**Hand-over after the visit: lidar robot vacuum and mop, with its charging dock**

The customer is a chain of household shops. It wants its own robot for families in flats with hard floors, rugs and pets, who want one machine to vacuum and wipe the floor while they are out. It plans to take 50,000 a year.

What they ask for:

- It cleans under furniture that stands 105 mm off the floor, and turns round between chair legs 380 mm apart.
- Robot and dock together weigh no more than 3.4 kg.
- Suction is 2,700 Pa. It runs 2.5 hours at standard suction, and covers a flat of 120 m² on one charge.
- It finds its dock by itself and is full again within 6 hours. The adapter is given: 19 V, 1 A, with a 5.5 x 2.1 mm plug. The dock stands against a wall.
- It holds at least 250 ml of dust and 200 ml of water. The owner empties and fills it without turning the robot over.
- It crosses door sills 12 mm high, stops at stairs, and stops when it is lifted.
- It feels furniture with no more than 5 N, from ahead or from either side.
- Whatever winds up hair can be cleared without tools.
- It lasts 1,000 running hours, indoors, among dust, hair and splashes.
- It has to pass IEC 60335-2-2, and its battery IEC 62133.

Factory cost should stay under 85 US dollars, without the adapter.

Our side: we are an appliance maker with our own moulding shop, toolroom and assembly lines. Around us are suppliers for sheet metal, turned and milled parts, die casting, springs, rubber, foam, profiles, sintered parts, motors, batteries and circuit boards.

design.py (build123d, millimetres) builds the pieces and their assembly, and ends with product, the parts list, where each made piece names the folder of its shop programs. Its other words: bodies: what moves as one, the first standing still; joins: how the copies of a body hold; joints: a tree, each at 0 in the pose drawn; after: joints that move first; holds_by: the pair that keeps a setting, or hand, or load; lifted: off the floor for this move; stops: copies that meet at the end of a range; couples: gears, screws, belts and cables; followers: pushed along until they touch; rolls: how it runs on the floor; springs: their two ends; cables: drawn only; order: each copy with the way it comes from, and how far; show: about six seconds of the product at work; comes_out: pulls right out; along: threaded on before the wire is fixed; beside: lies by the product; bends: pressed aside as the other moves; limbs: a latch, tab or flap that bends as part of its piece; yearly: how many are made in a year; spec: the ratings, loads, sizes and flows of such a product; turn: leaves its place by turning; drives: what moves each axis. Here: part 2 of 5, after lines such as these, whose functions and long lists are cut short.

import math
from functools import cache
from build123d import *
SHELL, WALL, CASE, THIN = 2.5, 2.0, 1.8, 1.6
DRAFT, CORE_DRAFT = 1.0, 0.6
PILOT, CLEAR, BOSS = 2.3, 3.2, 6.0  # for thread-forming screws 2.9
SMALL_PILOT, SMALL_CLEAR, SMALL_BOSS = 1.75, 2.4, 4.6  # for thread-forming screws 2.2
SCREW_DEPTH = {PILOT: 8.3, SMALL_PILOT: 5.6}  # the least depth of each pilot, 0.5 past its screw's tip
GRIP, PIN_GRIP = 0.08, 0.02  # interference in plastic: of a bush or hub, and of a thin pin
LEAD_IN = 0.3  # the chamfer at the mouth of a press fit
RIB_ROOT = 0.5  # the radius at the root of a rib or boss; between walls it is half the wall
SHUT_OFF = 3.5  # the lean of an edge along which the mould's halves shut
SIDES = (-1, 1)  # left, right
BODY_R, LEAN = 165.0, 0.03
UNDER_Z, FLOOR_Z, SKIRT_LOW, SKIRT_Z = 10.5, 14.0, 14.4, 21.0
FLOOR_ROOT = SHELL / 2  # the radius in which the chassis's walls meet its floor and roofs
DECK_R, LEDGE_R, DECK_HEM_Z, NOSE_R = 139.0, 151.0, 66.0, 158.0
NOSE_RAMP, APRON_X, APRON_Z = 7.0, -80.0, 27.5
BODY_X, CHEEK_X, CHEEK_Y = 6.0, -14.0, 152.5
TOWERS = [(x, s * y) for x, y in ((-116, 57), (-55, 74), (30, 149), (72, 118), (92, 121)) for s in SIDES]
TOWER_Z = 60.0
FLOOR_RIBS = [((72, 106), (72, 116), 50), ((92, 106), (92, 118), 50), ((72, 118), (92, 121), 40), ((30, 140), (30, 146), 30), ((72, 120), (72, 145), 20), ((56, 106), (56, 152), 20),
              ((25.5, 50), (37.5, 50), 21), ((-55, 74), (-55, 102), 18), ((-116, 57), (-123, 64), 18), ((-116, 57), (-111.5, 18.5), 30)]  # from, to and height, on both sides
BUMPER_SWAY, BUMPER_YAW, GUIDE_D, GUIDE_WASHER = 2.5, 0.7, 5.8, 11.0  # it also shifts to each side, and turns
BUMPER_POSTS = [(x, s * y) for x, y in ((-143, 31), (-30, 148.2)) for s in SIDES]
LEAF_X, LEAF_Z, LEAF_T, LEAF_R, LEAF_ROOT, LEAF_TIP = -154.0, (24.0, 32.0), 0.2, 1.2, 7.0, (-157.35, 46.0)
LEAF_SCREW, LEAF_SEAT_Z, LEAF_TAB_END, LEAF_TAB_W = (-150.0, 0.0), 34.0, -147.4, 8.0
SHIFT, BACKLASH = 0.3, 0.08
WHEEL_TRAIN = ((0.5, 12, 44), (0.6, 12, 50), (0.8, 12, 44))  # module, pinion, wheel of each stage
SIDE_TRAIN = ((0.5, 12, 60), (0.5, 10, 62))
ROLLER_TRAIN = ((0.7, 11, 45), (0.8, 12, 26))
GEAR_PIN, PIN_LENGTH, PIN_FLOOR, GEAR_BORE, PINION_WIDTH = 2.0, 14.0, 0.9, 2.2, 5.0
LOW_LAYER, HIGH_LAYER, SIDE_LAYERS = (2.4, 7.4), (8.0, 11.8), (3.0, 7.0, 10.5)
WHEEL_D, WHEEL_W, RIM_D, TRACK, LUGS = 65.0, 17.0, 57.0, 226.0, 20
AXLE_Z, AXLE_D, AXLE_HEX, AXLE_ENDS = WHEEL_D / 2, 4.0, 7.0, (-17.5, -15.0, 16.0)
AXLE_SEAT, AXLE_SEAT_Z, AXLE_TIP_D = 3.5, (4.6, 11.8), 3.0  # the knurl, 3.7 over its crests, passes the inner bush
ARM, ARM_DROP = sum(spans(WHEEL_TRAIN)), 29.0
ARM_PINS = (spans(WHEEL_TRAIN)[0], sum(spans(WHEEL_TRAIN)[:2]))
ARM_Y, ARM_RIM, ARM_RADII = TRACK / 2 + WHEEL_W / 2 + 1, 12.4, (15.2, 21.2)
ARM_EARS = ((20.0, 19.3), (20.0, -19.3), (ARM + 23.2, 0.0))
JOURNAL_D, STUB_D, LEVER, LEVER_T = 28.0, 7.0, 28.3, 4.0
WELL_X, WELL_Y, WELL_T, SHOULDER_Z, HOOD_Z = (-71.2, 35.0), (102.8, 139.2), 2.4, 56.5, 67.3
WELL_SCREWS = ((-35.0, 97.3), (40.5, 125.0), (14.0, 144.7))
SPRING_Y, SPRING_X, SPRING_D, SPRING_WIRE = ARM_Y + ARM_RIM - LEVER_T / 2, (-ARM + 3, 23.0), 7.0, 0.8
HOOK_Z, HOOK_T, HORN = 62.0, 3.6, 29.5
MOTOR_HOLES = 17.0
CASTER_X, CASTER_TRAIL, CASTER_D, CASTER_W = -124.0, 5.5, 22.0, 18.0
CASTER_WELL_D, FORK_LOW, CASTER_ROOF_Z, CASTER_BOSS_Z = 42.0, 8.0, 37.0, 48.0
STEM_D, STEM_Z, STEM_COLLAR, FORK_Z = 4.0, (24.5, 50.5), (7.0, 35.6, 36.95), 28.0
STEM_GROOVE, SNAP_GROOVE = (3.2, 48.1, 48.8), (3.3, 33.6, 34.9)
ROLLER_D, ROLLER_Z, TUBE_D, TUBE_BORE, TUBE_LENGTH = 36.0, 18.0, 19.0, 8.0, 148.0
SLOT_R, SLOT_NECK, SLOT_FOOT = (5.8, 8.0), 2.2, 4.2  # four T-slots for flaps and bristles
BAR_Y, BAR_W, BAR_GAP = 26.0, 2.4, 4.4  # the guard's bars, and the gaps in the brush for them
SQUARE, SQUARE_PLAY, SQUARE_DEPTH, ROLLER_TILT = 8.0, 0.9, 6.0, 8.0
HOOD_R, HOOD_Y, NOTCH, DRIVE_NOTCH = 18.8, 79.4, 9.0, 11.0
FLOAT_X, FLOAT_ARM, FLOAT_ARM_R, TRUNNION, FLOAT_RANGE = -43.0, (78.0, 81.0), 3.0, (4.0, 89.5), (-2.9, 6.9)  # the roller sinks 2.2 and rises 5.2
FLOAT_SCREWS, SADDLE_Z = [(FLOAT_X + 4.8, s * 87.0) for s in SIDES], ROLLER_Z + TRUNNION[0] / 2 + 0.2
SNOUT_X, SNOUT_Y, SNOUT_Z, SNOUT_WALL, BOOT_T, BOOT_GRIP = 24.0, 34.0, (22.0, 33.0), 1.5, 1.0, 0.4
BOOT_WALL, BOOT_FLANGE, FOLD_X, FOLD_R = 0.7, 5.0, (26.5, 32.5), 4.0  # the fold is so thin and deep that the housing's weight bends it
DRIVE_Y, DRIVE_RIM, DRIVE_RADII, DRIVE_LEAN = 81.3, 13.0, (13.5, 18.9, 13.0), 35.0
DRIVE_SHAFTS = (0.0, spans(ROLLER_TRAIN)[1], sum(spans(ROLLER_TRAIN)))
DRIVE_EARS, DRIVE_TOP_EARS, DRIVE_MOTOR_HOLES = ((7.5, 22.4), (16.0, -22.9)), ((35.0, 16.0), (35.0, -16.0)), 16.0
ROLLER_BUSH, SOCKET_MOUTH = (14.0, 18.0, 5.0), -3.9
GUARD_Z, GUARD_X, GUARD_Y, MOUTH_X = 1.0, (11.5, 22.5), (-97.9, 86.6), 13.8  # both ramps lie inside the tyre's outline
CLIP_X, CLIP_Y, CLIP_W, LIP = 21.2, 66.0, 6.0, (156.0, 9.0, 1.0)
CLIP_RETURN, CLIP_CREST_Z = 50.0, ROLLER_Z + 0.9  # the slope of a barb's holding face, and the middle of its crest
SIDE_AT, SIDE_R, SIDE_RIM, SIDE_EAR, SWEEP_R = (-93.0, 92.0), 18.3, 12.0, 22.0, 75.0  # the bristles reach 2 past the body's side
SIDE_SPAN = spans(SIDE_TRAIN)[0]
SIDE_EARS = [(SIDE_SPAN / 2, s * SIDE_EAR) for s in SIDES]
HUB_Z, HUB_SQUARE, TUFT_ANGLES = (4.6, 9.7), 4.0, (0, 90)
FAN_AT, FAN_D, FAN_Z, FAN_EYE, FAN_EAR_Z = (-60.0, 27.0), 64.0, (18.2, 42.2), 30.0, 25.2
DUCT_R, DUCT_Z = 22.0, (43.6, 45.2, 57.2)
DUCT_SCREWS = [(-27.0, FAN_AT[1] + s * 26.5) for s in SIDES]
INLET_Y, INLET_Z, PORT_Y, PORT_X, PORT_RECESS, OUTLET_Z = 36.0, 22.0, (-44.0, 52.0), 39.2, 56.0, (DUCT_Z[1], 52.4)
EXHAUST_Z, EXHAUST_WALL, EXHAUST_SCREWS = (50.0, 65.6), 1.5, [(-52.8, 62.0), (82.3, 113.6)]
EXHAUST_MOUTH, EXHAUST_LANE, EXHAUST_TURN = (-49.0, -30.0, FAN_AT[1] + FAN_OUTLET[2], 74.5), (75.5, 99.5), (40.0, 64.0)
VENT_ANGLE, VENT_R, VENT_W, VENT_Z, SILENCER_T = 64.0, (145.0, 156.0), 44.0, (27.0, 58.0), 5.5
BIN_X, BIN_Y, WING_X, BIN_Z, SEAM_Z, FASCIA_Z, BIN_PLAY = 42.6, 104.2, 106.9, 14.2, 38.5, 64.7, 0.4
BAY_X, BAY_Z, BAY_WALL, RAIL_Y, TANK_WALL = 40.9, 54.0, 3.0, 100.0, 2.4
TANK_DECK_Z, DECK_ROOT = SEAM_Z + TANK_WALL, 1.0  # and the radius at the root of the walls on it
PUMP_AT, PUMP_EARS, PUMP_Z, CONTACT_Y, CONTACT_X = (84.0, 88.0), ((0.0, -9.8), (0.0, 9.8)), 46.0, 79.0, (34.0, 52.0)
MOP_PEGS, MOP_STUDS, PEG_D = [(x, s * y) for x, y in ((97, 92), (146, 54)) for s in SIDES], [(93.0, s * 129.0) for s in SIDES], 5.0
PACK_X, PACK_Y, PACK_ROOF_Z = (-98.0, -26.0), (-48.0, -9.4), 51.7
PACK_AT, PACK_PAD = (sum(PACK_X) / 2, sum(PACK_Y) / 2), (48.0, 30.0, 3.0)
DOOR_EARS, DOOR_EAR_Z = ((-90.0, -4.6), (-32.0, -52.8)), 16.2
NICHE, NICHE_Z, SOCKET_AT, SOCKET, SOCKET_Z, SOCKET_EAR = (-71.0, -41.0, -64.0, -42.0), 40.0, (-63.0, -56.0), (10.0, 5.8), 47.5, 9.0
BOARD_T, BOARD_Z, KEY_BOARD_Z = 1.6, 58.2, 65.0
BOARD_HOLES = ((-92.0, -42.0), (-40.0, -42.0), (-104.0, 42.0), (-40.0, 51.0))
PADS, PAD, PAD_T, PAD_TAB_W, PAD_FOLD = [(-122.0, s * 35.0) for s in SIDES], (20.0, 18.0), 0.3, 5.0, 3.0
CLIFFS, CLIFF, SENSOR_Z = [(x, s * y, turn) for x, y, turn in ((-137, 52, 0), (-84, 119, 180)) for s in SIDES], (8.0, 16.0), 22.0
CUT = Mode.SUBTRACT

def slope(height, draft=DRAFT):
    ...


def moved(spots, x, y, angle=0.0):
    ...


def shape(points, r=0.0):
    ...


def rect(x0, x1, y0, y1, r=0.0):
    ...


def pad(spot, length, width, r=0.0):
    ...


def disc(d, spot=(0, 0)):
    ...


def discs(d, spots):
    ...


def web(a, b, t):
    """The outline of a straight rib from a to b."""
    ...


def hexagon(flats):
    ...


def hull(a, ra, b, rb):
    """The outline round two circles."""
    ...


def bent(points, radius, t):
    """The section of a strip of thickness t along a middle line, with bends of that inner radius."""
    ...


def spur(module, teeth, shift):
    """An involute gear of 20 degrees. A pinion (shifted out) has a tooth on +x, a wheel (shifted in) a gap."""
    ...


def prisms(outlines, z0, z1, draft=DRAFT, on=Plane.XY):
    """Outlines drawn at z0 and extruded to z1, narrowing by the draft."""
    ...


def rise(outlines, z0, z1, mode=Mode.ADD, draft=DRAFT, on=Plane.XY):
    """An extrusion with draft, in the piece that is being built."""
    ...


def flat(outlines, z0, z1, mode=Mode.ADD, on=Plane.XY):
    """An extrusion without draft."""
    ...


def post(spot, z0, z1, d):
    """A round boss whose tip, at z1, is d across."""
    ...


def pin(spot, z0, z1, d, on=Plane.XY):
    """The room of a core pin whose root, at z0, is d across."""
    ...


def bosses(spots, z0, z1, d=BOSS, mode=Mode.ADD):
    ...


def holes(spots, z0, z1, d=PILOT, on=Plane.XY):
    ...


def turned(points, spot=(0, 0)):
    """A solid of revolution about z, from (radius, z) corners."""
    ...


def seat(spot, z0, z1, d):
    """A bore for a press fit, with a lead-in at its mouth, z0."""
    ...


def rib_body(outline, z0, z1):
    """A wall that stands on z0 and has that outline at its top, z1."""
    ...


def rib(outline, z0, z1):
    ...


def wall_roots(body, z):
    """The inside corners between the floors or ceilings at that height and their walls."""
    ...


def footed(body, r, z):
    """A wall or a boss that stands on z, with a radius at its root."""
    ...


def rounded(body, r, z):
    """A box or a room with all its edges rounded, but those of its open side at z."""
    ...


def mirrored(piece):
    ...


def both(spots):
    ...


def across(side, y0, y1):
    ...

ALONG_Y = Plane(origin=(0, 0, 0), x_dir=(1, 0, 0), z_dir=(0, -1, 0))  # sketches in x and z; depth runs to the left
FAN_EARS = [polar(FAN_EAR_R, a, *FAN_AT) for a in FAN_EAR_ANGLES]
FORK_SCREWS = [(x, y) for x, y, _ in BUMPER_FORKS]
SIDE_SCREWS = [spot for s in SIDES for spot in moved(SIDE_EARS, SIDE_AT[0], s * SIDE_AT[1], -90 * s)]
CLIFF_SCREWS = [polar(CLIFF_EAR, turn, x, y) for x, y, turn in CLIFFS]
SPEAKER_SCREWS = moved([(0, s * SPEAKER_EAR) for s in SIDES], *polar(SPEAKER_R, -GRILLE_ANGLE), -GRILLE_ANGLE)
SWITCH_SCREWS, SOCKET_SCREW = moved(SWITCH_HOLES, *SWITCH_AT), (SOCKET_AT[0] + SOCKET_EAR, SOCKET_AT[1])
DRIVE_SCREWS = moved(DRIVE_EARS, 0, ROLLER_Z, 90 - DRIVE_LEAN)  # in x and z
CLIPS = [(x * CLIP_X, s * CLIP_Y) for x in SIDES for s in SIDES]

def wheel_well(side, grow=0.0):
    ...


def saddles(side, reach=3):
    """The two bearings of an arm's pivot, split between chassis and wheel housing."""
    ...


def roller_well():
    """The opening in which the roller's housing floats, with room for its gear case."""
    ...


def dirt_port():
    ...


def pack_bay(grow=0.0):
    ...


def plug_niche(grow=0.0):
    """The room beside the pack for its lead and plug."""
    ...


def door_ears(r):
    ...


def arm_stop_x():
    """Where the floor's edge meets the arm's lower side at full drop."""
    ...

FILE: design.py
def make_chassis():
    bay_y, wing = BIN_Y + BIN_PLAY, WING_X - BIN_PLAY
    with BuildPart() as chassis:
        # Floor, skirt, and the rim under the bumper with its ramp for thresholds
        add(turned([(0, UNDER_Z), (158, UNDER_Z), (BODY_R - 0.9, SKIRT_LOW), (BODY_R, SKIRT_Z), (BODY_R - SHELL, SKIRT_Z), (BODY_R - 3.2, 16.2), (157.6, FLOOR_Z), (0, FLOOR_Z)]))
        flat(rect(BODY_X, wing, -170, 170), UNDER_Z, SKIRT_Z, Mode.INTERSECT)
        nose = turned([(0, UNDER_Z), (NOSE_R - NOSE_RAMP, UNDER_Z), (NOSE_R, FLOOR_Z), (NOSE_R, FLOOR_Z + 2.8), (NOSE_R - WALL, FLOOR_Z + 2.8), (NOSE_R - WALL, FLOOR_Z + 1.4),
                       (NOSE_R - 4.8, FLOOR_Z), (0, FLOOR_Z)])
        add(nose & prisms(rect(-170, BODY_X, -CHEEK_Y, CHEEK_Y), UNDER_Z, SKIRT_Z, 0)[0])
        for s in SIDES:
            corner = [(CHEEK_X, CHEEK_Y), (BODY_X, CHEEK_Y), (BODY_X, BODY_R - 1.8), (BODY_X + WALL, BODY_R - 1.8), (BODY_X + WALL, CHEEK_Y - WALL), (CHEEK_X, CHEEK_Y - WALL)]
            rise(shape([(x, s * y) for x, y in corner]), FLOOR_Z, SKIRT_Z, draft=CORE_DRAFT)
            flat(rect(BODY_X, BODY_X + WALL, *across(s, CHEEK_Y, 161.5)), FLOOR_Z - 0.5, FLOOR_Z)
        # Container bay, with a rail at each side, the dirt's port, and notches for both ducts and the tank's contacts
        flat(rect(BAY_X, wing + 1, -RAIL_Y, RAIL_Y), UNDER_Z, FLOOR_Z, CUT)
        face = [(PORT_X, PORT_RECESS), (BAY_X, PORT_RECESS), (BAY_X, bay_y), (wing, bay_y)]
        wall = [*((x - BAY_WALL, y + BAY_WALL) for x, y in face), (wing - BAY_WALL, 121.5), (wing, 121.5), *face[::-1]]
        rise(shape([*wall, *[(x, -y) for x, y in wall[::-1]]]), FLOOR_Z, BAY_Z, draft=CORE_DRAFT)
        outer_side = lambda edge: edge.length > 30 and (edge.center().X < PORT_X - 1 or bay_y + 1 < abs(edge.center().Y) < bay_y + 5)  # the container slides in the inner corner
        fillet(wall_roots(chassis.part, FLOOR_Z).filter_by(GeomType.LINE).filter_by(outer_side), FLOOR_ROOT)
        rise([rect(WELL_X[1] - 2, BAY_X - 1.5, *across(s, WELL_Y[0] - 2, bay_y + BAY_WALL + 4)) for s in SIDES], FLOOR_Z, AXLE_Z, draft=CORE_DRAFT)
        add(dirt_port(), mode=CUT)
        rise(rect(PORT_X - 4, PORT_X + 1, FAN_AT[1] - DUCT_R - 4.3, PORT_Y[1]), BAY_Z + 1, DUCT_Z[0], CUT, CORE_DRAFT)
        rise(rect(BAY_X - 5, EXHAUST_TURN[1] + 0.4, CONTACT_Y - 4, bay_y + 5), BAY_Z + 1, EXHAUST_Z[0], CUT, CORE_DRAFT)
        rise(pad((BAY_X, CONTACT_Y), 8, 12.8), BAY_Z + 1, TANK_DECK_Z, CUT, CORE_DRAFT)
        # Wheel wells
        for s in SIDES:
            add(footed(rib_body(wheel_well(s, WELL_T), FLOOR_Z, AXLE_Z), FLOOR_ROOT, FLOOR_Z))
            rise(wheel_well(s), AXLE_Z, FLOOR_Z, CUT, CORE_DRAFT)
            opening = [(-42, WELL_Y[0] + 0.4), (WELL_X[1] - 4, WELL_Y[0] + 0.4), (WELL_X[1] - 4, WELL_Y[1] - 0.4), (arm_stop_x(), WELL_Y[1] - 0.4), (arm_stop_x(), ARM_Y - 0.6), (-42, ARM_Y - 0.6)]
            flat(shape([(x, s * y) for x, y in opening]), UNDER_Z, FLOOR_Z, CUT)
            flat(rect(WELL_X[1] - 5, WELL_X[1] - 1.2, *across(s, WELL_Y[0] + 1.3, ARM_Y)), UNDER_Z, FLOOR_Z, CUT)
            add(saddles(s), mode=CUT)
        # Roller well, and a saddle for each trunnion of the roller's housing
        rise(roller_well(), UNDER_Z, FLOOR_Z, CUT, CORE_DRAFT)
        for s in SIDES:
            rib(rect(FLOAT_X - 3.9, FLOAT_X + 3.9, *across(s, FLOAT_ARM[1] + 0.3, FLOAT_ARM[1] + 3.3)), FLOOR_Z, SADDLE_Z - 0.1)
        # Battery bay and caster well, both open below
        add([footed(prisms(outline, FLOOR_Z, roof + SHELL, CORE_DRAFT)[0], FLOOR_ROOT, FLOOR_Z) for outline, roof in ((pack_bay(SHELL), PACK_ROOF_Z), (plug_niche(SHELL), NICHE_Z))])
        rise(door_ears(5.6), FLOOR_Z, DOOR_EAR_Z + CASE)
        bosses(DOOR_EARS, DOOR_EAR_Z, DOOR_EAR_Z + 10)
        add(rounded(prisms(pack_bay(), UNDER_Z, PACK_ROOF_Z, CORE_DRAFT)[0], FLOOR_ROOT, UNDER_Z), mode=CUT)
        rise(door_ears(3.9), UNDER_Z, DOOR_EAR_Z, CUT)
        holes(DOOR_EARS, DOOR_EAR_Z, DOOR_EAR_Z + 8.6)
        add(rounded(prisms(plug_niche(), UNDER_Z, NICHE_Z, CORE_DRAFT)[0], FLOOR_ROOT, UNDER_Z), mode=CUT)
        flat(pad(SOCKET_AT, SOCKET[0] + 0.4, SOCKET[1] + 0.4), NICHE_Z, NICHE_Z + SHELL, CUT)
        add(footed(prisms(disc(CASTER_WELL_D + 2 * SHELL, (CASTER_X, 0)), FLOOR_Z, CASTER_ROOF_Z + SHELL)[0], FLOOR_ROOT, FLOOR_Z))
        bosses([(CASTER_X, 0)], CASTER_ROOF_Z, CASTER_BOSS_Z, 8)
        rib(rect(LEAF_SCREW[0], CASTER_X - CASTER_WELL_D / 2, -2.4, 2.4), FLOOR_Z, LEAF_SEAT_Z - 1)
        rib(rect(LEAF_X + LEAF_T / 2 + 0.2, LEAF_X + 1.9, -LEAF_ROOT, LEAF_ROOT), FLOOR_Z, LEAF_Z[1])
        # Ribs, hollow towers for the top shell and a hollow post for the main board
        ribs = [prisms(web(*both([a, b])[k:k + 2], 1.7), FLOOR_Z, top, CORE_DRAFT)[0] for a, b, top in FLOOR_RIBS for k in (0, 2)]
        add([footed(body, RIB_ROOT, FLOOR_Z) for body in ribs])
        add([footed(body, WALL / 2, FLOOR_Z) for body in (*(post(spot, FLOOR_Z, TOWER_Z, 10) for spot in TOWERS), post(BOARD_HOLES[2], FLOOR_Z, 50, 8))])
        rise([pad(spot, 15, 2.4) for spot in BUMPER_POSTS], FLOOR_Z, SKIRT_Z - WALL - 0.1, draft=CORE_DRAFT)
        add([*(post(spot, UNDER_Z, TOWER_Z - WALL, 6.2) for spot in TOWERS), post(BOARD_HOLES[2], UNDER_Z, 50 - THIN, 4.8),
             *(post(spot, UNDER_Z, FLOOR_Z + 3, 3.8) for spot in both(WELL_SCREWS)), *(post(spot, UNDER_Z, UNDER_Z + 2.3, 7.4) for spot in MOP_STUDS),
             *(post(spot, UNDER_Z, AXLE_Z - WALL, 2.8) for spot in both([(WELL_X[1] + WELL_T, BIN_Y)]))], mode=CUT)
        rise(web((CONTACT_X[0], CONTACT_Y), (BAY_X - 1, CONTACT_Y), SMALL_BOSS), FLOOR_Z, TANK_DECK_Z, draft=CORE_DRAFT)
        # Screw bosses: places, foot, top, size and pilot
        seats = [(both(WELL_SCREWS), FLOOR_Z, AXLE_Z, 6.6, PILOT), (FLOAT_SCREWS, FLOOR_Z, SADDLE_Z, 5.2, PILOT), (DUCT_SCREWS, FLOOR_Z, DUCT_Z[0], BOSS, PILOT), (FAN_EARS, FLOOR_Z, FAN_EAR_Z, BOSS, PILOT),
                 (SIDE_SCREWS, FLOOR_Z, FLOOR_Z + SIDE_RIM - THIN, BOSS, PILOT), (BUMPER_POSTS, FLOOR_Z, SKIRT_Z + 0.2, GUIDE_D, PILOT),
                 (EXHAUST_SCREWS, FLOOR_Z, EXHAUST_Z[0], SMALL_BOSS, SMALL_PILOT),
                 ([*CLIFF_SCREWS, *FORK_SCREWS, *SPEAKER_SCREWS], FLOOR_Z, SENSOR_Z, SMALL_BOSS, SMALL_PILOT), ([LEAF_SCREW], FLOOR_Z, LEAF_SEAT_Z, 5.2, SMALL_PILOT),
                 ([(CONTACT_X[0], CONTACT_Y)], FLOOR_Z, TANK_DECK_Z, SMALL_BOSS, SMALL_PILOT), ([SOCKET_SCREW], NICHE_Z + SHELL, SOCKET_Z, SMALL_BOSS, SMALL_PILOT),
                 (BOARD_HOLES[:2], PACK_ROOF_Z + SHELL, BOARD_Z, SMALL_BOSS, SMALL_PILOT), ([BOARD_HOLES[2]], 50, BOARD_Z, SMALL_BOSS, SMALL_PILOT)]
        add([post(spot, foot, top, d) for spots, foot, top, d, _ in seats for spot in spots])
        add([*(pin(spot, top, min(top - SCREW_DEPTH[pilot], max(foot - 0.7, top - 6 * pilot)), pilot) for spots, foot, top, _, pilot in seats for spot in spots),
             *prisms(discs(CLEAR, TOWERS), TOWER_Z - WALL, TOWER_Z, 0), rounded(prisms(disc(CASTER_WELL_D, (CASTER_X, 0)), UNDER_Z, CASTER_ROOF_Z)[0], FLOOR_ROOT, UNDER_Z),
             pin((CASTER_X, 0), CASTER_ROOF_Z, CASTER_BOSS_Z, STEM_D + 0.4), *(post(spot, UNDER_Z, DUCT_Z[0] - 15.5, 2.6) for spot in DUCT_SCREWS)], mode=CUT)
        for s in SIDES:
            flat(hull((FLOAT_X, ROLLER_Z), TRUNNION[0] / 2 + 0.12, (FLOAT_X, SADDLE_Z + 3), TRUNNION[0] / 2 + 0.22), *across(s, FLOAT_ARM[1], TRUNNION[1] + 1), CUT, ALONG_Y)
        # Floor openings: side brush shafts, cliff sensors and the tabs of the charging pads
        slots = [pad((x, y + s * (PAD[1] / 2 + 0.3)), PAD_TAB_W + 0.4, 1.1) for x, y in PADS for s in SIDES]
        flat([*discs(13, both([SIDE_AT])), *slots], UNDER_Z, FLOOR_Z, CUT)
        rise([pad(spot, CLIFF[0] + 0.5, CLIFF[1] + 0.5, 1.2) for spot in CLIFFS], UNDER_Z, FLOOR_Z + 1.5, CUT, CORE_DRAFT)
    return chassis.part


def make_battery_door():
    with BuildPart() as door:
        rise([pack_bay(-0.3), plug_niche(-0.3)], DOOR_EAR_Z, UNDER_Z)
        flat(door_ears(3.6), DOOR_EAR_Z - CASE, DOOR_EAR_Z)
        rise([pack_bay(-1.5), plug_niche(-1.5)], DOOR_EAR_Z, UNDER_Z + CASE, CUT)
        flat(discs(CLEAR, DOOR_EARS), UNDER_Z, DOOR_EAR_Z, CUT)
    return door.part


def make_battery_pad():
    with BuildPart() as cushion:
        flat(pad((0, 0), *PACK_PAD[:2], 3), 0, PACK_PAD[2])
    return cushion.part


def pad_line(folded):
    """The middle line of a charging pad through its tabs, folded over the floor or still upright."""
    y, low, high = PAD[1] / 2 + 1.5 * PAD_T, UNDER_Z - PAD_T / 2, FLOOR_Z + PAD_T / 2
    tab = [(y, high), (y - PAD_FOLD, high)] if folded else [(y, high + PAD_FOLD - (2 - math.pi / 2) * 1.5 * PAD_T)]
    return [*[(-a, z) for a, z in tab[::-1]], (-y, low), (y, low), *tab]


def make_charging_pad(folded=True):
    with BuildPart() as contact:
        flat(pad((0, 0), *PAD, 2), UNDER_Z - PAD_T, UNDER_Z)
        flat(bent(pad_line(folded), PAD_T, PAD_T), -PAD_TAB_W / 2, PAD_TAB_W / 2, on=Plane.YZ)
    return contact.part


# Gears; all. Each gear case has its shafts in a row along its own x, and z out of its floor
def make_gear(wheel, pinion, wheel_z, pinion_z, hub_z):
    """A wheel and the next stage's pinion in one, with a thin web, whose recess takes the gate."""
    away = wheel_z[0] if wheel_z[0] < pinion_z[0] else wheel_z[1]
    with BuildPart() as gear:
        flat(spur(wheel[0], wheel[2], -SHIFT), *wheel_z)
        web = wheel_z[1] - THIN if away == wheel_z[0] else wheel_z[0] + THIN
        flat(disc(wheel[0] * (wheel[2] - 3.1) - 3.4), away, web, CUT)
        flat(spur(pinion[0], pinion[1], SHIFT), *pinion_z)
        flat(disc(5), *hub_z)
        flat(disc(GEAR_BORE), -1, 15, CUT)
    return gear.part


def make_pinion(stage=WHEEL_TRAIN[0], bore=1.95):
    """Pressed on from z = 0, until the press's flat anvil meets the shaft's end."""
    with BuildPart() as pinion:
        flat(spur(stage[0], stage[1], SHIFT), 0, PINION_WIDTH)
        seat((0, 0), 0, PINION_WIDTH, bore)
    return pinion.part


def make_roller_pinion():
    with BuildPart() as pinion:
        flat(spur(*ROLLER_TRAIN[0][:2], SHIFT), 0, PINION_WIDTH)
        flat(disc(2.28), 0, PINION_WIDTH, CUT)
    return pinion.part


def make_first_gear():
    return make_gear(WHEEL_TRAIN[0], WHEEL_TRAIN[1], (LOW_LAYER[0] + 1, LOW_LAYER[1]), (LOW_LAYER[1], HIGH_LAYER[1]), LOW_LAYER)


def make_second_gear():
    return make_gear(WHEEL_TRAIN[1], WHEEL_TRAIN[2], HIGH_LAYER, (LOW_LAYER[0], HIGH_LAYER[0]), HIGH_LAYER)

def make_axle_gear():
    module, _, teeth = WHEEL_TRAIN[2]
    with BuildPart() as gear:
        flat(spur(module, teeth, -SHIFT), *LOW_LAYER)
        flat(disc(module * (teeth - 3.1) - 4), LOW_LAYER[0] + WALL, LOW_LAYER[1], CUT)
        bosses([(0, 0)], LOW_LAYER[0], HIGH_LAYER[1], 8)
        flat([Rot(0, 0, a) * rect(3.5, 15, -0.6, 0.6) for a in range(0, 360, 60)], LOW_LAYER[0] + WALL, LOW_LAYER[1] - 0.5)
        flat(disc(6.6), LOW_LAYER[0] - 0.3, LOW_LAYER[0])
        add(turned([(0, AXLE_SEAT_Z[0]), (AXLE_SEAT / 2 + 0.05, AXLE_SEAT_Z[0]), ((AXLE_SEAT - GRIP) / 2, AXLE_SEAT_Z[0] + 0.5), ((AXLE_SEAT - GRIP) / 2, AXLE_SEAT_Z[1]), (0, AXLE_SEAT_Z[1])]), mode=CUT)
        rise(disc(AXLE_D + 0.5), LOW_LAYER[0] - 0.3, AXLE_SEAT_Z[0], CUT, 3)
    return gear.part


def make_roller_idler():
    return make_gear(ROLLER_TRAIN[0], ROLLER_TRAIN[1], HIGH_LAYER, (LOW_LAYER[0] + 0.6, HIGH_LAYER[0]), (HIGH_LAYER[0], DRIVE_RIM - 0.6))


def make_roller_gear():
    """Its journal holds the square socket for the roller."""
    module, _, teeth = ROLLER_TRAIN[1]
    with BuildPart() as gear:
        flat(spur(module, teeth, -SHIFT), LOW_LAYER[0] - 0.2, LOW_LAYER[1])
        flat(disc(ROLLER_BUSH[0] - 0.12), SOCKET_MOUTH, LOW_LAYER[0])
        rise(disc(14.5), LOW_LAYER[1], LOW_LAYER[1] - 2, CUT)
        flat(pad((0, 0), SQUARE + SQUARE_PLAY, SQUARE + SQUARE_PLAY, 0.9), SOCKET_MOUTH, LOW_LAYER[1] - 2 - THIN, CUT)
    return gear.part


def make_side_idler():
    foot, seam, top = SIDE_LAYERS
    return make_gear(SIDE_TRAIN[0], SIDE_TRAIN[1], (seam, top), (foot, seam), (seam, SIDE_RIM - 0.6))


def make_side_gear():
    module, _, teeth = SIDE_TRAIN[1]
    hub_low, hub_top = HUB_Z[0] - FLOOR_Z, HUB_Z[1] - FLOOR_Z
    barbs = [(1.6, hub_low + 0.43), (2.3, hub_low - 0.32), (2.3, hub_low - 0.7), (1.6, hub_low - 1.7)]
    with BuildPart() as gear:
        flat(spur(module, teeth, -SHIFT), 2.3, 6.2)
        flat(disc(module * (teeth - 3.1) - 3.4), 2.3 + THIN, 6.2, CUT)
        flat([Rot(0, 0, a) * rect(2.5, 13.5, -0.5, 0.5) for a in range(0, 360, 120)], 2.3 + THIN, 5.8)
        flat(disc(5.9), 2.3, 6.2)
        rise(disc(5.93), 2.05, hub_top, draft=0.55)
        flat(disc(8.5), 2.05, 2.3)
        rise(pad((0, 0), HUB_SQUARE + 0.04, HUB_SQUARE + 0.04, 0.4), hub_top, hub_low - 1, draft=CORE_DRAFT)
        # A slit end with two barbs, onto which the owner snaps the brush
        flat(shape([*barbs, *[(-x, z) for x, z in barbs[::-1]]]), -1.4, 1.4, on=ALONG_Y)
        flat(rect(-0.5, 0.5, -4, 4), hub_low - 2, hub_top + 0.8, CUT)
        holes([(0, 0)], hub_low - 1.7, 5, SMALL_PILOT)
    return gear.part


def pin_sockets(spots, inside, tip=PIN_LENGTH + PIN_FLOOR):
    """Blind sockets in a cover, which hold the gear pins in."""
    flat(discs(3.8, spots), PIN_LENGTH - 1, tip + 1.1)
    flat(discs(GEAR_PIN + 0.1, spots), inside, tip + 0.1, CUT)


# Wheel arms
def arm_outline(grow=0.0):
    return hull((0, 0), ARM_RADII[0] + grow, (ARM, 0), ARM_RADII[1] + grow)


def ears(spots, r, toward):
    """Lugs round screw holes, each tied to the nearest of some centres."""
    return [hull(spot, r, tuple(Vector(spot) + (Vector(min(toward, key=lambda c: math.dist(c, spot))) - Vector(spot)).normalized() * 3)[:2], r + 0.3) for spot in spots]


@cache
def make_left_arm():
    """The gear case that swings about its motor, with a lever for the spring and a horn that trips the switch at full drop."""
    shoulder, end, pins = WELL_Y[0] + 0.3 - ARM_Y, WELL_Y[0] - 3 - ARM_Y, [(x, 0) for x in ARM_PINS]
    with BuildPart() as arm:
        rise(arm_outline(), ARM_RIM, 0)
        rise(ears(ARM_EARS, 2.4, [(22, 0), (ARM, 0)]), ARM_RIM, 3)
        rise(hull((0, 0), 6, (0, LEVER), 3), ARM_RIM, ARM_RIM - LEVER_T, draft=CORE_DRAFT)
        rise(Rot(0, 0, 90 + ARM_DROP) * rect(10, HORN, -1, 1), ARM_RIM, 0)
        add(rounded(prisms(arm_outline(-CASE), ARM_RIM, CASE)[0], CASE / 2, ARM_RIM), mode=CUT)
        rise(disc(2 * ARM_RADII[0] - 0.6), 0, shoulder)
        rise(disc(JOURNAL_D), shoulder, end)
        flat(discs(5, pins), -1.5, LOW_LAYER[0] - 0.1)
        add(rounded(prisms(disc(25.4), end, 0)[0], 0.8, end), mode=CUT)  # the radius of the motor's can
        flat(disc(10.4, (ARM, 0)), -1, 2)
        flat([disc(6.6), *discs(3.2, [(0, s * MOTOR_HOLES / 2) for s in SIDES])], -2, LOW_LAYER[0], CUT)
        seat((ARM, 0), -1, 2, 7 - GRIP)
        for spot in pins:
            seat(spot, LOW_LAYER[0] - 0.1, 0, GEAR_PIN - PIN_GRIP)
        holes(ARM_EARS, ARM_RIM, 4, SMALL_PILOT)
        rise(disc(2.3, (0, LEVER)), ARM_RIM - LEVER_T, ARM_RIM, CUT)
    return arm.part


def make_right_arm():
    return mirrored(make_left_arm())


def make_arm_cover():
    top, thrust = ARM_RIM + THIN, WELL_Y[1] - 0.4 - ARM_Y
    with BuildPart() as cover:
        flat([arm_outline(), *ears(ARM_EARS, 2.4, [(22, 0), (ARM, 0)])], ARM_RIM, top)
        flat(arm_outline(-CASE - 0.15) - arm_outline(-CASE - 0.95), ARM_RIM - 0.5, ARM_RIM)
        flat(discs(5, [(x, 0) for x in ARM_PINS]), HIGH_LAYER[1] + 0.2, ARM_RIM)
        rise(disc(9.4, (ARM, 0)), HIGH_LAYER[1] + 0.2, AXLE_ENDS[2])
        add(turned([(0, top), (13, top), (5.5, thrust - 0.3), (5.3, thrust), (0, thrust)]))
        flat([web((0, 0), end, THIN) for end in ((ARM - 4, 0), *((x - 3, 0.8 * y) for x, y in ARM_EARS[:2]))], top, thrust - 0.6)
        rise(disc(STUB_D), thrust, thrust + 3, draft=CORE_DRAFT)
        holes([(0, 0)], ARM_RIM, thrust + 1.4, 4)
        pin_sockets([(x, 0) for x in ARM_PINS], HIGH_LAYER[1], PIN_LENGTH)
        seat((ARM, 0), HIGH_LAYER[1] + 0.2, AXLE_ENDS[2] - 1, 6 - GRIP)
        flat([disc(AXLE_TIP_D + 0.8, (ARM, 0)), *discs(SMALL_CLEAR, ARM_EARS)], HIGH_LAYER[1], AXLE_ENDS[2], CUT)
    return cover.part


def make_wheel():
    back, front = -1 - WHEEL_W, -1
    with BuildPart() as wheel:
        rise(disc(RIM_D + 0.2), front, back, draft=CORE_DRAFT)
        rise(disc(RIM_D - 3.2), front, back + CASE, CUT, CORE_DRAFT)
        bosses([(0, 0)], back + CASE, AXLE_ENDS[1] + 1.6, 11.5)
        fillet(wall_roots(wheel.part, back + CASE), CASE / 2)
        bosses([(0, 0)], back + CASE, -2.2, 8)
        spoke = footed(prisms(rect(3.5, RIM_D / 2 - 1, -0.65, 0.65), back + CASE, back + 10, CORE_DRAFT)[0], RIB_ROOT, back + CASE)
        add([Rot(0, 0, a) * spoke for a in range(0, 360, 60)])
        flat(hexagon(AXLE_HEX + 0.05), back, AXLE_ENDS[1], CUT)
        holes([(0, 0)], front, AXLE_ENDS[1], AXLE_D + 0.3)
    return wheel.part


def make_tyre():
    back, middle, front = -1 - WHEEL_W, -1 - WHEEL_W / 2, -1
    with BuildPart() as tyre:
        flat(disc(WHEEL_D), back, front)
        flat(disc(RIM_D), back, front, CUT)
        for z, offset in ((back, 0.25), (front, 0.75)):
            flat([Rot(0, 0, (k + offset) * 360 / LUGS) * rect(WHEEL_D / 2 - 1.8, WHEEL_D, -1.6, 1.6) for k in range(LUGS)], middle, z, CUT)
    return tyre.part


def axle_shank():
    """Journal, knurled seat behind a shoulder for the gear, and outer journal: each is thinner than the last."""
    journal, knurl, tip, (shoulder, step), end = (AXLE_D - 0.04) / 2, AXLE_SEAT / 2, (AXLE_TIP_D - 0.04) / 2, AXLE_SEAT_Z, AXLE_ENDS[2]
    return [(journal, AXLE_ENDS[1]), (journal, shoulder), (knurl, shoulder), (knurl, step - 0.5), (tip, step), (tip, end - LEAD_IN), (tip - LEAD_IN, end), (0, end)]


def make_axle():
    """Its hexagon turns the wheel."""
    with BuildPart() as axle:
        add(turned([(0, AXLE_ENDS[1]), *axle_shank()]))
        flat(hexagon(AXLE_HEX), *AXLE_ENDS[:2])
    return axle.part


def hook_taper(side, top):
    """A block over the spring's hook, whose sides lean as the hook's do."""
    half = HOOK_T / 2 + 0.3
    return prisms(rect(SPRING_X[1] - 2, SPRING_X[1] + HOOK_T + 3.4, *across(side, SPRING_Y - half, SPRING_Y + half)), SHOULDER_Z - THIN, top, SHUT_OFF)[0]


def hook_blade(side):
    """The way of the mould's steel, up through the shoulder, to the hook's lip."""
    return hook_taper(side, HOOK_Z) & prisms(rect(SPRING_X[1] + HOOK_T, BODY_R, -BODY_R, BODY_R), AXLE_Z, HOOK_Z, 0)[0]


@cache
def make_right_wheel_housing():
    hood = lambda grow: rect(-36.4 - grow, WELL_X[1] + grow, WELL_Y[0] - grow, ARM_Y + 1.7 + grow, 4.4 + grow)
    hook = SPRING_X[1]
    with BuildPart() as housing:
        rise(wheel_well(1, WELL_T), AXLE_Z, SHOULDER_Z)
        rise(hood(WELL_T), AXLE_Z, HOOD_Z)
        fillet(housing.faces().sort_by(Axis.Z)[-1].edges(), 2.0)
        flat(ears(WELL_SCREWS, 3.4, [(-35, 120), (14, 120), (30, 125)]), AXLE_Z, AXLE_Z + WALL)
        rise(wheel_well(1), AXLE_Z, SHOULDER_Z - THIN, CUT)
        rise(hood(0), AXLE_Z, HOOD_Z - THIN, CUT)
        flat(discs(CLEAR, WELL_SCREWS), AXLE_Z, AXLE_Z + WALL, CUT)
        add(saddles(1), mode=CUT)
        # Upper stop of the arm, slots for lever, spring and horn, hook for the spring on its rib, bosses for the drop switch
        flat(rect(-1, 1, ARM_Y + 2.4, ARM_Y + 6), AXLE_Z + ARM_RADII[1] - 0.1, SHOULDER_Z - THIN)
        flat([rect(-ARM - 4.2, 14, SPRING_Y - 4, SPRING_Y + 4, 1), rect(WELL_X[0] + 0.8, -ARM + 1.6, ARM_Y - 0.8, ARM_Y + ARM_RIM + 0.8, 1)], SHOULDER_Z - THIN, SHOULDER_Z, CUT)
        add(hook_blade(1), mode=CUT)
        back = hook + HOOK_T
        section = [(hook, SHOULDER_Z), (back, SHOULDER_Z), (back, HOOK_Z), (back + 2.6, HOOK_Z), (back + 2.6, HOOK_Z + 1), (back + 0.6, HOOK_Z + 2.3), (hook, HOOK_Z + 2.3)]
        add(prisms(shape(section), 0, -BODY_R, 0, ALONG_Y)[0] & hook_taper(1, HOOD_Z))
        rise(rect(hook + 0.6, hook + 2.2, ARM_Y + 2, WELL_Y[1]), SHOULDER_Z - THIN, SHOULDER_Z - 6)
        bosses(SWITCH_SCREWS, SHOULDER_Z - THIN, SHOULDER_Z - 5.2, 4.4)
        flat(discs(1.6, SWITCH_SCREWS), SHOULDER_Z - 5.2, SHOULDER_Z, CUT)
    return housing.part


def make_left_wheel_housing():
    return mirrored(make_right_wheel_housing())


def make_coil(outer, wire, length):
    with BuildPart() as coil:
        flat(disc(outer) - disc(outer - 2 * wire), 0, length)
    return coil.part


def make_wheel_spring():
    return make_coil(SPRING_D, SPRING_WIRE, SPRING_X[1] - SPRING_X[0])


# Caster
def make_caster_fork():
    r, low, top = CASTER_WELL_D / 2 - 1.2, UNDER_Z, FORK_Z
    with BuildPart() as fork:
        add(turned([(0, low), (r, low), (r - 0.3, 21), (r - 6, top), (0, top)]))
        room = turned([(0, low), (r - THIN, low), (r - 0.3 - THIN, 20.4), (r - 6.7, top - THIN), (0, top - THIN)])
        cheeks = prisms([rect(-r, r, *across(s, CASTER_W / 2 + 0.2, CASTER_W / 2 + 2.4)) for s in SIDES], top, low, CORE_DRAFT)
        add(room.cut(*cheeks), mode=CUT)
        skid = shape([(-15, low), (CASTER_TRAIL - 2.5, FORK_LOW), (CASTER_TRAIL + 2.5, FORK_LOW), (15, low)])  # lifts the nose onto a threshold
        for s in SIDES:
            flat(skid, *across(s, CASTER_W / 2 + 0.4, CASTER_W / 2 + 2.2), on=ALONG_Y)
        # A slit hub, whose bead snaps into the stem's groove: the owner pulls the fork off to clear it of hair
        bore, bead, (_, low_edge, high_edge), tip = STEM_D / 2 + 0.04, STEM_D / 2 - 0.3, SNAP_GROOVE, STEM_COLLAR[1]
        bosses([(0, 0)], top, tip, 6.8)
        add(turned([(0, STEM_Z[0]), (bore, STEM_Z[0]), (bore, low_edge - 0.1), (bead, low_edge + 0.25), (bead, low_edge + 0.7), (bore, high_edge + 0.1), (bore + 0.2, tip), (0, tip)]), mode=CUT)
        rise(rect(-0.7, 0.7, -5, 5), tip, top + 1.2, CUT)
        flat(disc(3 - GRIP, (CASTER_TRAIL, CASTER_D / 2)), -12.5, r + 1, CUT, ALONG_Y)
    return fork.part


def make_caster_roller():
    half, r = CASTER_W / 2, CASTER_D / 2
    with BuildPart() as roller:
        with BuildSketch(Plane.XZ):
            with BuildLine():
                tread = ThreePointArc((r - 2.6, -half), (r, 0), (r - 2.6, half))
                Polyline(tread @ 1, (r - 4, half), (r - 4.2, 1), (3.3, 1), (3.1, half), (1.7, half), (1.6, 0), (1.7, -half), (3.1, -half), (3.3, -1), (r - 4.2, -1), (r - 4, -half), tread @ 0)
            make_face()
        revolve(axis=Axis.Z)
    return roller.part


def stem_profile():
    r, (low, top), (collar, under, over) = STEM_D / 2, STEM_Z, STEM_COLLAR
    return [(0, low), (r - 0.5, low), (r, low + 1), (r, under), (collar / 2, under), (collar / 2, over), (r, over), (r, top - LEAD_IN), (r - LEAD_IN, top), (0, top)]


def make_caster_stem():
    """A collar bears under the well's roof, between a groove for the fork and one for the clip."""
    with BuildPart() as stem:
        add(turned(stem_profile()))
        for d, z0, z1 in (SNAP_GROOVE, STEM_GROOVE):
            flat(disc(STEM_COLLAR[0]) - disc(d), z0, z1, CUT)
    return stem.part


# Main roller
def notch_pad():
    """The wall round the bearing cap's notch, whose outer face leans for the mould."""
    plan = rect(-NOTCH - 2.5, NOTCH + 2.5, HOOD_Y - 3, HOOD_Y + THIN + 0.7)
    return [*prisms(plan, ROLLER_Z, ROLLER_Z + NOTCH + 1.5, SHUT_OFF), *prisms(plan, ROLLER_Z, UNDER_Z, CORE_DRAFT)]


def snout(wall, end=SNOUT_X):
    """The passage from the roller to the boot, which narrows towards the back."""
    (low, high), half = SNOUT_Z, SNOUT_Y + wall
    flare = shape([(8, -half - 6), (HOOD_R - 1, -half), (end, -half), (end, half), (HOOD_R - 1, half), (8, half + 6)])
    return prisms(flare, low - wall, high + wall, 0)[0]


def hood(wall):
    """A half round roof over a skirt that is open below."""
    r, half = HOOD_R + wall, HOOD_Y + wall
    roof = prisms(disc(2 * r, (0, ROLLER_Z)), -90, 90, 0, ALONG_Y)[0] & prisms(rect(-40, 40, -half, half), ROLLER_Z, 60, CORE_DRAFT)[0]
    return roof + prisms(rect(-r, r, -half, half), ROLLER_Z, UNDER_Z, CORE_DRAFT if wall else -CORE_DRAFT)[0]


def hood_notches():
    """A round one for the gear case's hub, a square one for the bearing cap."""
    return [*prisms(hull((0, ROLLER_Z), DRIVE_NOTCH, (0, 0), DRIVE_NOTCH + 0.2), HOOD_Y - 2, DRIVE_Y + 2, 0, ALONG_Y),
            *prisms(rect(-NOTCH - 0.25, NOTCH + 0.25, HOOD_Y - 2, HOOD_Y + 4), UNDER_Z - 1, ROLLER_Z + NOTCH, CORE_DRAFT)]


def make_roller_housing():
    """It trails on two arms, and rests on the floor by its own weight; its snout leads the dirt into the boot."""
    with BuildPart() as housing:
        add([hood(THIN), snout(SNOUT_WALL), *notch_pad()])
        for s in SIDES:
            flat(hull((FLOAT_X, ROLLER_Z), FLOAT_ARM_R, (-HOOD_R, ROLLER_Z), FLOAT_ARM_R), *across(s, *FLOAT_ARM), on=ALONG_Y)
            flat(disc(TRUNNION[0], (FLOAT_X, ROLLER_Z)), *across(s, FLOAT_ARM[1], TRUNNION[1]), on=ALONG_Y)
        # Lugs for the gear case, and a ledge for each of the guard's clips
        (x0, z0), (x1, z1) = DRIVE_SCREWS
        flat([hull((x0, z0), 3.0, (x0 + 0.5, z0 - 8), 3.8), hull((x1, z1), 3.0, (HOOD_R, z1), 3.0)], DRIVE_Y, DRIVE_Y - 8.4, on=ALONG_Y)
        rise([rect(math.copysign(HOOD_R + 1, x), x - math.copysign(0.1, x), y - CLIP_W / 2 - 1, y + CLIP_W / 2 + 1) for x, y in CLIPS], ROLLER_Z, UNDER_Z + 1, draft=CORE_DRAFT)
        add([rounded(hood(0).solid(), THIN / 2, UNDER_Z), snout(0, SNOUT_X + 1), *hood_notches()], mode=CUT)
        holes(DRIVE_SCREWS, DRIVE_Y, DRIVE_Y - 8.4, on=ALONG_Y)
    return housing.part


def boot_section(x, grow, low, high, wall, r=0.3):
    return Pos(0, 0, x - PORT_X + BAY_WALL) * rect(-INLET_Y - grow - wall, INLET_Y + grow + wall, low - wall, high + wall, r + wall)


def bellows(wall):
    """A collar that is stretched over the snout and bonded to it, one deep fold with round corners, and the port's own section."""
    low, high = SNOUT_Z[0] - SNOUT_WALL - 0.15 + BOOT_GRIP, SNOUT_Z[1] + SNOUT_WALL - 0.15 - BOOT_GRIP
    mitre = 0.7 * wall
    collar = [boot_section(x, SNOUT_Y + SNOUT_WALL - BOOT_GRIP - INLET_Y, low, high, wall) for x in (SNOUT_X - 2.5, SNOUT_X + 0.8 - mitre)]
    fold = [boot_section(x, FOLD_R, INLET_Z - 4.5, SEAM_Z + 2.5, wall, FOLD_R) for x in (FOLD_X[0] - mitre, FOLD_X[1] + mitre)]
    port = [boot_section(x, 0, INLET_Z, SEAM_Z, wall) for x in (FOLD_X[1] + 1.5 + mitre, PORT_X - BAY_WALL)]
    return Solid.make_loft([section.outer_wire() for section in (*collar, *fold, *port)], ruled=True)


def make_boot():
    """A bellows of 30 Shore A from the floating snout to the port: drawn across y and z, with its flange at 0."""
    with BuildPart() as boot:
        add(bellows(BOOT_WALL))
        flat(boot_section(PORT_X - BAY_WALL, 0, INLET_Z, SEAM_Z, BOOT_FLANGE), -BOOT_T, 0)
        add(bellows(0), mode=CUT)
    return boot.part


def drive_outline(grow=0.0):
    low, middle, high = [((x, 0), r + grow) for x, r in zip(DRIVE_SHAFTS, DRIVE_RADII)]
    return (hull(*middle, *low) + hull(*middle, *high)).face()


def drive_ears():
    return [*ears(DRIVE_EARS, 3.3, [(DRIVE_SHAFTS[1], 0)]), *ears(DRIVE_TOP_EARS, 2.4, [(DRIVE_SHAFTS[2] - 4, 0)])]


def make_roller_gear_case():
    motor, idler = DRIVE_SHAFTS[2], DRIVE_SHAFTS[1]
    with BuildPart() as case:
        rise([drive_outline(), *drive_ears()], DRIVE_RIM, 0)
        rise(drive_outline(-1.7), DRIVE_RIM, CASE, CUT)
        rise(disc(2 * DRIVE_NOTCH - 0.3), 2, SOCKET_MOUTH - 0.1)
        flat(disc(5, (idler, 0)), CASE, LOW_LAYER[0] + 0.5)
        flat(disc(ROLLER_BUSH[1] - GRIP), 2, 2 - ROLLER_BUSH[2], CUT)
        rise(disc(ROLLER_BUSH[1] + 0.15), 2, -0.1, CUT, 3)
        seat((idler, 0), LOW_LAYER[0] + 0.5, PIN_FLOOR, GEAR_PIN - PIN_GRIP)
        flat([disc(ROLLER_BUSH[0] + 1), disc(10.2, (motor, 0)), *discs(2.7, [(motor, s * DRIVE_MOTOR_HOLES / 2) for s in SIDES])], SOCKET_MOUTH - 0.1, LOW_LAYER[0], CUT)
        holes(DRIVE_EARS, DRIVE_RIM, 0, CLEAR + 0.2)
        holes(DRIVE_TOP_EARS, DRIVE_RIM, 1.5, SMALL_PILOT)
    return case.part


def make_roller_gear_cover():
    with BuildPart() as cover:
        flat([drive_outline(), *drive_ears()], DRIVE_RIM, DRIVE_RIM + THIN)
        flat(drive_outline(-1.85) - drive_outline(-2.65), DRIVE_RIM - 0.6, DRIVE_RIM)
        flat(disc(5, (DRIVE_SHAFTS[1], 0)), DRIVE_RIM - 0.4, DRIVE_RIM)
        rise(rect(-9.6, -8, -3, 3), DRIVE_RIM, LOW_LAYER[1] + 0.2)
        pin_sockets([(DRIVE_SHAFTS[1], 0)], DRIVE_RIM - 0.4)
        flat([*discs(CLEAR, DRIVE_EARS), *discs(SMALL_CLEAR, DRIVE_TOP_EARS)], DRIVE_RIM - 0.4, DRIVE_RIM + THIN, CUT)
    return cover.part


def slot_outline(play=0.0):
    """A T-slot on +x, or with play the foot that slides into it."""
    low, high, neck, foot = SLOT_R[0] + play, SLOT_R[1] - play, SLOT_NECK / 2 - play, SLOT_FOOT / 2 - play
    return [(TUBE_D / 2, -neck), (high, -neck), (high, -foot), (low, -foot), (low, foot), (high, foot), (high, neck), (TUBE_D / 2, neck)]


def make_roller_tube():
    """An extruded core: the strips slide into its slots, and the caps shut them in."""
    with BuildPart() as tube:
        flat(disc(TUBE_D) - pad((0, 0), TUBE_BORE, TUBE_BORE), -TUBE_LENGTH / 2, TUBE_LENGTH / 2)
        flat([Rot(0, 0, a) * shape(slot_outline()) for a in range(0, 360, 90)], -TUBE_LENGTH / 2, TUBE_LENGTH / 2, CUT)
    return tube.part


def roller_plug(flange):
    """A flange with a square spigot for the core, which lies below z = 0."""
    flat(disc(flange), 0, THIN)
    flat(pad((0, 0), TUBE_BORE - 0.1, TUBE_BORE - 0.1, 0.8), -3, 0)
    rise(pad((0, 0), TUBE_BORE - 0.1, TUBE_BORE - 0.1, 0.8), -3, -10, draft=CORE_DRAFT)


def make_drive_cap():
    """Its square has play in the socket, so that the roller tilts out for cleaning."""
    full = DRIVE_Y + SOCKET_MOUTH + SQUARE_DEPTH - TUBE_LENGTH / 2
    with BuildPart() as cap:
        roller_plug(TUBE_D)
        loft([Pos(0, 0, z) * pad((0, 0), side, side, 1) for z, side in ((THIN, SQUARE + 0.16), (full, SQUARE), (full + 1, SQUARE - 1.4))], ruled=True)
        holes([(0, 0)], -10, full - 1, 4.6)
    return cap.part


def make_idle_cap():
    face = HOOD_Y - 1.8 - TUBE_LENGTH / 2
    with BuildPart() as cap:
        roller_plug(TUBE_D + 2)
        bosses([(0, 0)], THIN, face, 8)
        seat((0, 0), face, face - 7.1, 4 - GRIP / 2)
        holes([(0, 0)], -10, face - 8.5, 4.6)
    return cap.part


def brush_strip(root, tip):
    """A blade of those thicknesses on a T-foot, lying along y, with a gap for each of the guard's bars."""
    foot, half = slot_outline(0.1), TUBE_LENGTH / 2 - 0.1
    flat(shape([*foot[1:-1], (TUBE_D / 2, root / 2), (ROLLER_D / 2, tip / 2), (ROLLER_D / 2, -tip / 2), (TUBE_D / 2, -root / 2)]), -half, half, on=ALONG_Y)
    flat([pad((ROLLER_D / 2, s * BAR_Y), 9, BAR_GAP) for s in SIDES], -3, 3, CUT)


def make_flap_sleeve():
    with BuildPart() as flap:
        brush_strip(SLOT_NECK - 0.2, 0.9)
    return flap.part


def make_bristle_row():
    with BuildPart() as row:
        brush_strip(SLOT_NECK - 0.2, 3.0)
    return row.part


def make_bearing_cap():
    """Sits in the notch at the idle end; its flange keeps hair from the bearing."""
    with BuildPart() as cap:
        flat(disc(25), 0, 1.1)
        rise(pad((0, 0), 2 * NOTCH - 0.1, 2 * NOTCH - 0.1, 1.5), 1.1, 6.5, draft=CORE_DRAFT)
        rise(pad((0, 0), 2 * NOTCH - 3, 2 * NOTCH - 3, 0.6), 6.5, 1.6, CUT)
        bosses([(0, 0)], 1.1, 6, 12)
        flat(disc(9 - GRIP), 1.6, 6.5, CUT)
        rise(disc(9.2), 6.5, 4.4, CUT, 3)
        flat(disc(7), 0, 1.6, CUT)
    return cap.part


def guard_tray(inset):
    (sole, rim), knee = GUARD_X, UNDER_Z - inset * 0.6
    half = [(sole - 0.38 * inset, GUARD_Z + inset), (rim - 2.3 * inset, knee), *([(rim - 2.3 * inset + 0.05, UNDER_Z)] if inset else [])]
    section = shape([*half, *[(-x, z) for x, z in half[::-1]]])
    return prisms(section, -110, 110, 0, ALONG_Y)[0] & prisms(rect(-30, 30, GUARD_Y[0] + inset, GUARD_Y[1] - inset), UNDER_Z, 0)[0]


def clip_windows():
    """The way of the mould's steel, up through the guard and along each clip, to its barb."""
    blades = prisms([pad((x, y), 4.4, CLIP_W + 2.8) for x, y in CLIPS], 0, CLIP_CREST_Z, SHUT_OFF)
    return [blade & prisms(rect(-CLIP_X, CLIP_X, -BODY_R, BODY_R), 0, CLIP_CREST_Z + 1, 0)[0] for blade in blades]


def make_roller_guard():
    """The sole of the floating housing: flaps and bristles stand 1 below it, and bend by that much under the housing's weight."""
    end, bar, barb = TUBE_LENGTH / 2 + 3, BAR_W / 2, ROLLER_Z + 0.05
    with BuildPart() as guard:
        add(guard_tray(0))
        # A wall at each end of the brush: the right one carries the bearing cap
        walls = [prisms(rect(-30, 30, *across(s, HOOD_Y + 0.1, HOOD_Y + THIN)), GUARD_Z, UNDER_Z, CORE_DRAFT)[0] for s in SIDES]
        seats = [*prisms(disc(2 * DRIVE_NOTCH + 0.2, (0, ROLLER_Z)), 70, 90, 0, ALONG_Y), *prisms(rect(-NOTCH - 0.3, NOTCH + 0.3, 70, 90), UNDER_Z, ROLLER_Z - NOTCH)]
        add(guard_tray(THIN).cut(*(wall - room for wall, room in zip(walls, seats))), mode=CUT)
        fillet(wall_roots(guard.part, GUARD_Z + THIN).filter_by(Axis.X), THIN / 2)
        flat([rect(-MOUTH_X, MOUTH_X, *ends, 1.5) for ends in ((-end, -BAR_Y - bar), (bar - BAR_Y, BAR_Y - bar), (BAR_Y + bar, end))], 0, UNDER_Z, CUT)
        # Each clip bridges a window, through which the mould forms its barb; a firm pull frees it
        rise([rect(x, math.copysign(GUARD_X[1], x), y - CLIP_W, y + CLIP_W) for x, y in CLIPS], UNDER_Z, barb + 2.6, draft=CORE_DRAFT)
        hook = [(CLIP_X + 0.3, CLIP_CREST_Z - 0.2 - slope(1, CLIP_RETURN)), (CLIP_X - 0.7, CLIP_CREST_Z - 0.2), (CLIP_X - 0.7, CLIP_CREST_Z + 0.2), (CLIP_X + 0.3, barb + 2.6)]
        for x, y in CLIPS:
            flat(shape([(math.copysign(a, x), z) for a, z in hook]), -y - CLIP_W / 2, -y + CLIP_W / 2, on=ALONG_Y)
        add([window & prisms(disc(2 * BODY_R), 0, UNDER_Z, 0)[0] for window in clip_windows()], mode=CUT)
    return guard.part


def make_guard_lip():
    with BuildPart() as lip:
        flat(pad((0, 0), *LIP[:2], 0.8), 0, LIP[2])
    return lip.part


# Side brushes
def side_outline(grow=0.0):
    return hull((0, 0), SIDE_R + grow, (SIDE_SPAN, 0), SIDE_R + grow)


def make_side_gear_case():
    with BuildPart() as case:
        rise(side_outline(), SIDE_RIM, 0)
        flat(ears(SIDE_EARS, 3.3, [(SIDE_SPAN / 2, 0)]), SIDE_RIM - THIN, SIDE_RIM)
        add(rounded(prisms(side_outline(-THIN), SIDE_RIM, THIN)[0], THIN / 2, SIDE_RIM), mode=CUT)
        rise(disc(12.5), 2, -3, draft=CORE_DRAFT)
        flat(disc(4, (SIDE_SPAN, 0)), THIN, 2.9)
        seat((0, 0), -3, 2, 9 - GRIP)
        seat((SIDE_SPAN, 0), 2.9, PIN_FLOOR, GEAR_PIN - PIN_GRIP)
        flat(discs(CLEAR, SIDE_EARS), 0, SIDE_RIM, CUT)
    return case.part


def make_side_gear_lid():
    with BuildPart() as lid:
        flat([side_outline(), *ears(SIDE_EARS, 3.3, [(SIDE_SPAN / 2, 0)])], SIDE_RIM, SIDE_RIM + CASE)
        flat(side_outline(-THIN - 0.15) - side_outline(-THIN - 1.2), SIDE_RIM - 1, SIDE_RIM)
        flat(disc(5, (SIDE_SPAN, 0)), SIDE_RIM - 0.4, SIDE_RIM)
        pin_sockets([(SIDE_SPAN, 0)], SIDE_RIM - 0.4)
        flat([disc(6.6), *discs(2.7, [(0, s * MOTOR_HOLES / 2) for s in SIDES]), *discs(CLEAR, SIDE_EARS)], SIDE_RIM - 0.4, SIDE_RIM + CASE, CUT)
    return lid.part


def tuft_channels():
    return [Rot(0, 0, a) * rect(11, 27, -1.6, 1.6) for a in TUFT_ANGLES]


def make_brush_hub():
    """Both arms lie on one side, so that the brush can park wholly under the body."""
    low, top = HUB_Z
    with BuildPart() as hub:
        rise([disc(21), *(Rot(0, 0, a) * rect(6, 26, -3.2, 3.2, 1.5) for a in TUFT_ANGLES)], low, top - 0.7, draft=3)
        flat(disc(9), top - 0.7, top)
        flat([disc(17.4) - disc(9), *tuft_channels()], low, low + 2.6, CUT)
        flat(pad((0, 0), HUB_SQUARE + 0.1, HUB_SQUARE + 0.1, 0.3), low, top, CUT)
    return hub.part


def make_tuft():
    """Nylon bristles that fan out and slope to the floor."""
    low = HUB_Z[0]
    with BuildPart() as tuft:
        loft([Plane.YZ.offset(x) * pad((0, z), w, h) for x, z, w, h in ((11, low + 1.35, 3.1, 2.5), (26, low + 1.35, 3.1, 2.5), (SWEEP_R, 0.6, 6, 1.2))], ruled=True)
    return tuft.part


# Air way
DUCT_END = PORT_X - slope(DUCT_Z[1] - FLOOR_Z, CORE_DRAFT)

def duct_plan(grow=0.0, end=DUCT_END):
    x, y = FAN_AT
    return (disc(2 * (DUCT_R + grow), FAN_AT) + rect(x, end, y - DUCT_R - grow, y + DUCT_R + grow)).face()


def duct_flange():
    """Backs the port gasket round the duct's mouth."""
    return rect(DUCT_END - WALL, DUCT_END, FAN_AT[1] - DUCT_R - 4, PORT_Y[1] - 0.3)


def make_duct_floor():
    with BuildPart() as floor:
        flat([duct_plan(), duct_flange(), *ears(DUCT_SCREWS, 3.4, [(DUCT_SCREWS[0][0], FAN_AT[1])])], *DUCT_Z[:2])
        flat(duct_plan(-THIN - 0.1, DUCT_END - WALL - THIN) - duct_plan(-THIN - 1.1, PORT_X), DUCT_Z[1], DUCT_Z[1] + 1.2)
        flat([disc(FAN_EYE, FAN_AT), *discs(CLEAR, DUCT_SCREWS)], DUCT_Z[0], DUCT_Z[2], CUT)
    return floor.part


def duct_room():
    """The inside of the duct, and its mouth."""
    room = prisms(duct_plan(-THIN, DUCT_END - WALL), DUCT_Z[1], DUCT_Z[2] - THIN, CORE_DRAFT)[0]
    mouth = rect(DUCT_END - 3 * WALL, PORT_X + 2, *(FAN_AT[1] + s * (DUCT_R - 1.5 * THIN) for s in SIDES))
    return [rounded(room, THIN / 2, DUCT_Z[1]), *prisms(mouth, *OUTLET_Z, SHUT_OFF)]


def make_duct():
    with BuildPart() as duct:
        rise([duct_plan(), duct_flange()], *DUCT_Z[1:], draft=CORE_DRAFT)
        bosses([BOARD_HOLES[3]], DUCT_Z[1], BOARD_Z, SMALL_BOSS + 0.4)
        add(duct_room(), mode=CUT)
        holes([BOARD_HOLES[3]], BOARD_Z, DUCT_Z[1] + 1.5, SMALL_PILOT)
    return duct.part


VENT = Rot(0, 0, VENT_ANGLE)


def exhaust_wells(inset):
    """Plans of the two shafts: one at the blower's outlet, one behind the right grille."""
    x0, x1, y0, y1 = EXHAUST_MOUTH
    return [rect(x0 + inset, x1 - inset, y0 + inset, y1 - inset), VENT * rect(VENT_R[0] + inset, VENT_R[1] - inset, inset - VENT_W / 2, VENT_W / 2 - inset)]


def exhaust_plan(inset):
    """From the blower, along the wheel housing and over the container's corner to the grille."""
    (x0, x1, y0, y1), (near, far), (front, back) = EXHAUST_MOUTH, EXHAUST_LANE, EXHAUST_TURN
    vent = moved([(VENT_R[0], -VENT_W / 2), (VENT_R[1], -VENT_W / 2), (VENT_R[1], VENT_W / 2), (VENT_R[0], VENT_W / 2)], 0, 0, VENT_ANGLE)
    outline = shape([(x0, y0), (x1, y0), (x1 + near - y0, near), (back, near), (back, vent[0][1] + 6), *vent, (front, vent[3][1] - 8), (front, far), (x0 + far - y1, far), (x0, y1)])
    return Face(outline.outer_wire().offset_2d(-inset, Kind.INTERSECTION)) if inset else outline


def exhaust_ears(r):
    (x0, y0), (x1, y1) = EXHAUST_SCREWS
    return [hull((x0, y0), r, (EXHAUST_MOUTH[0], y0), r), hull((x1, y1), r, (x1, y1 + 10), r)]
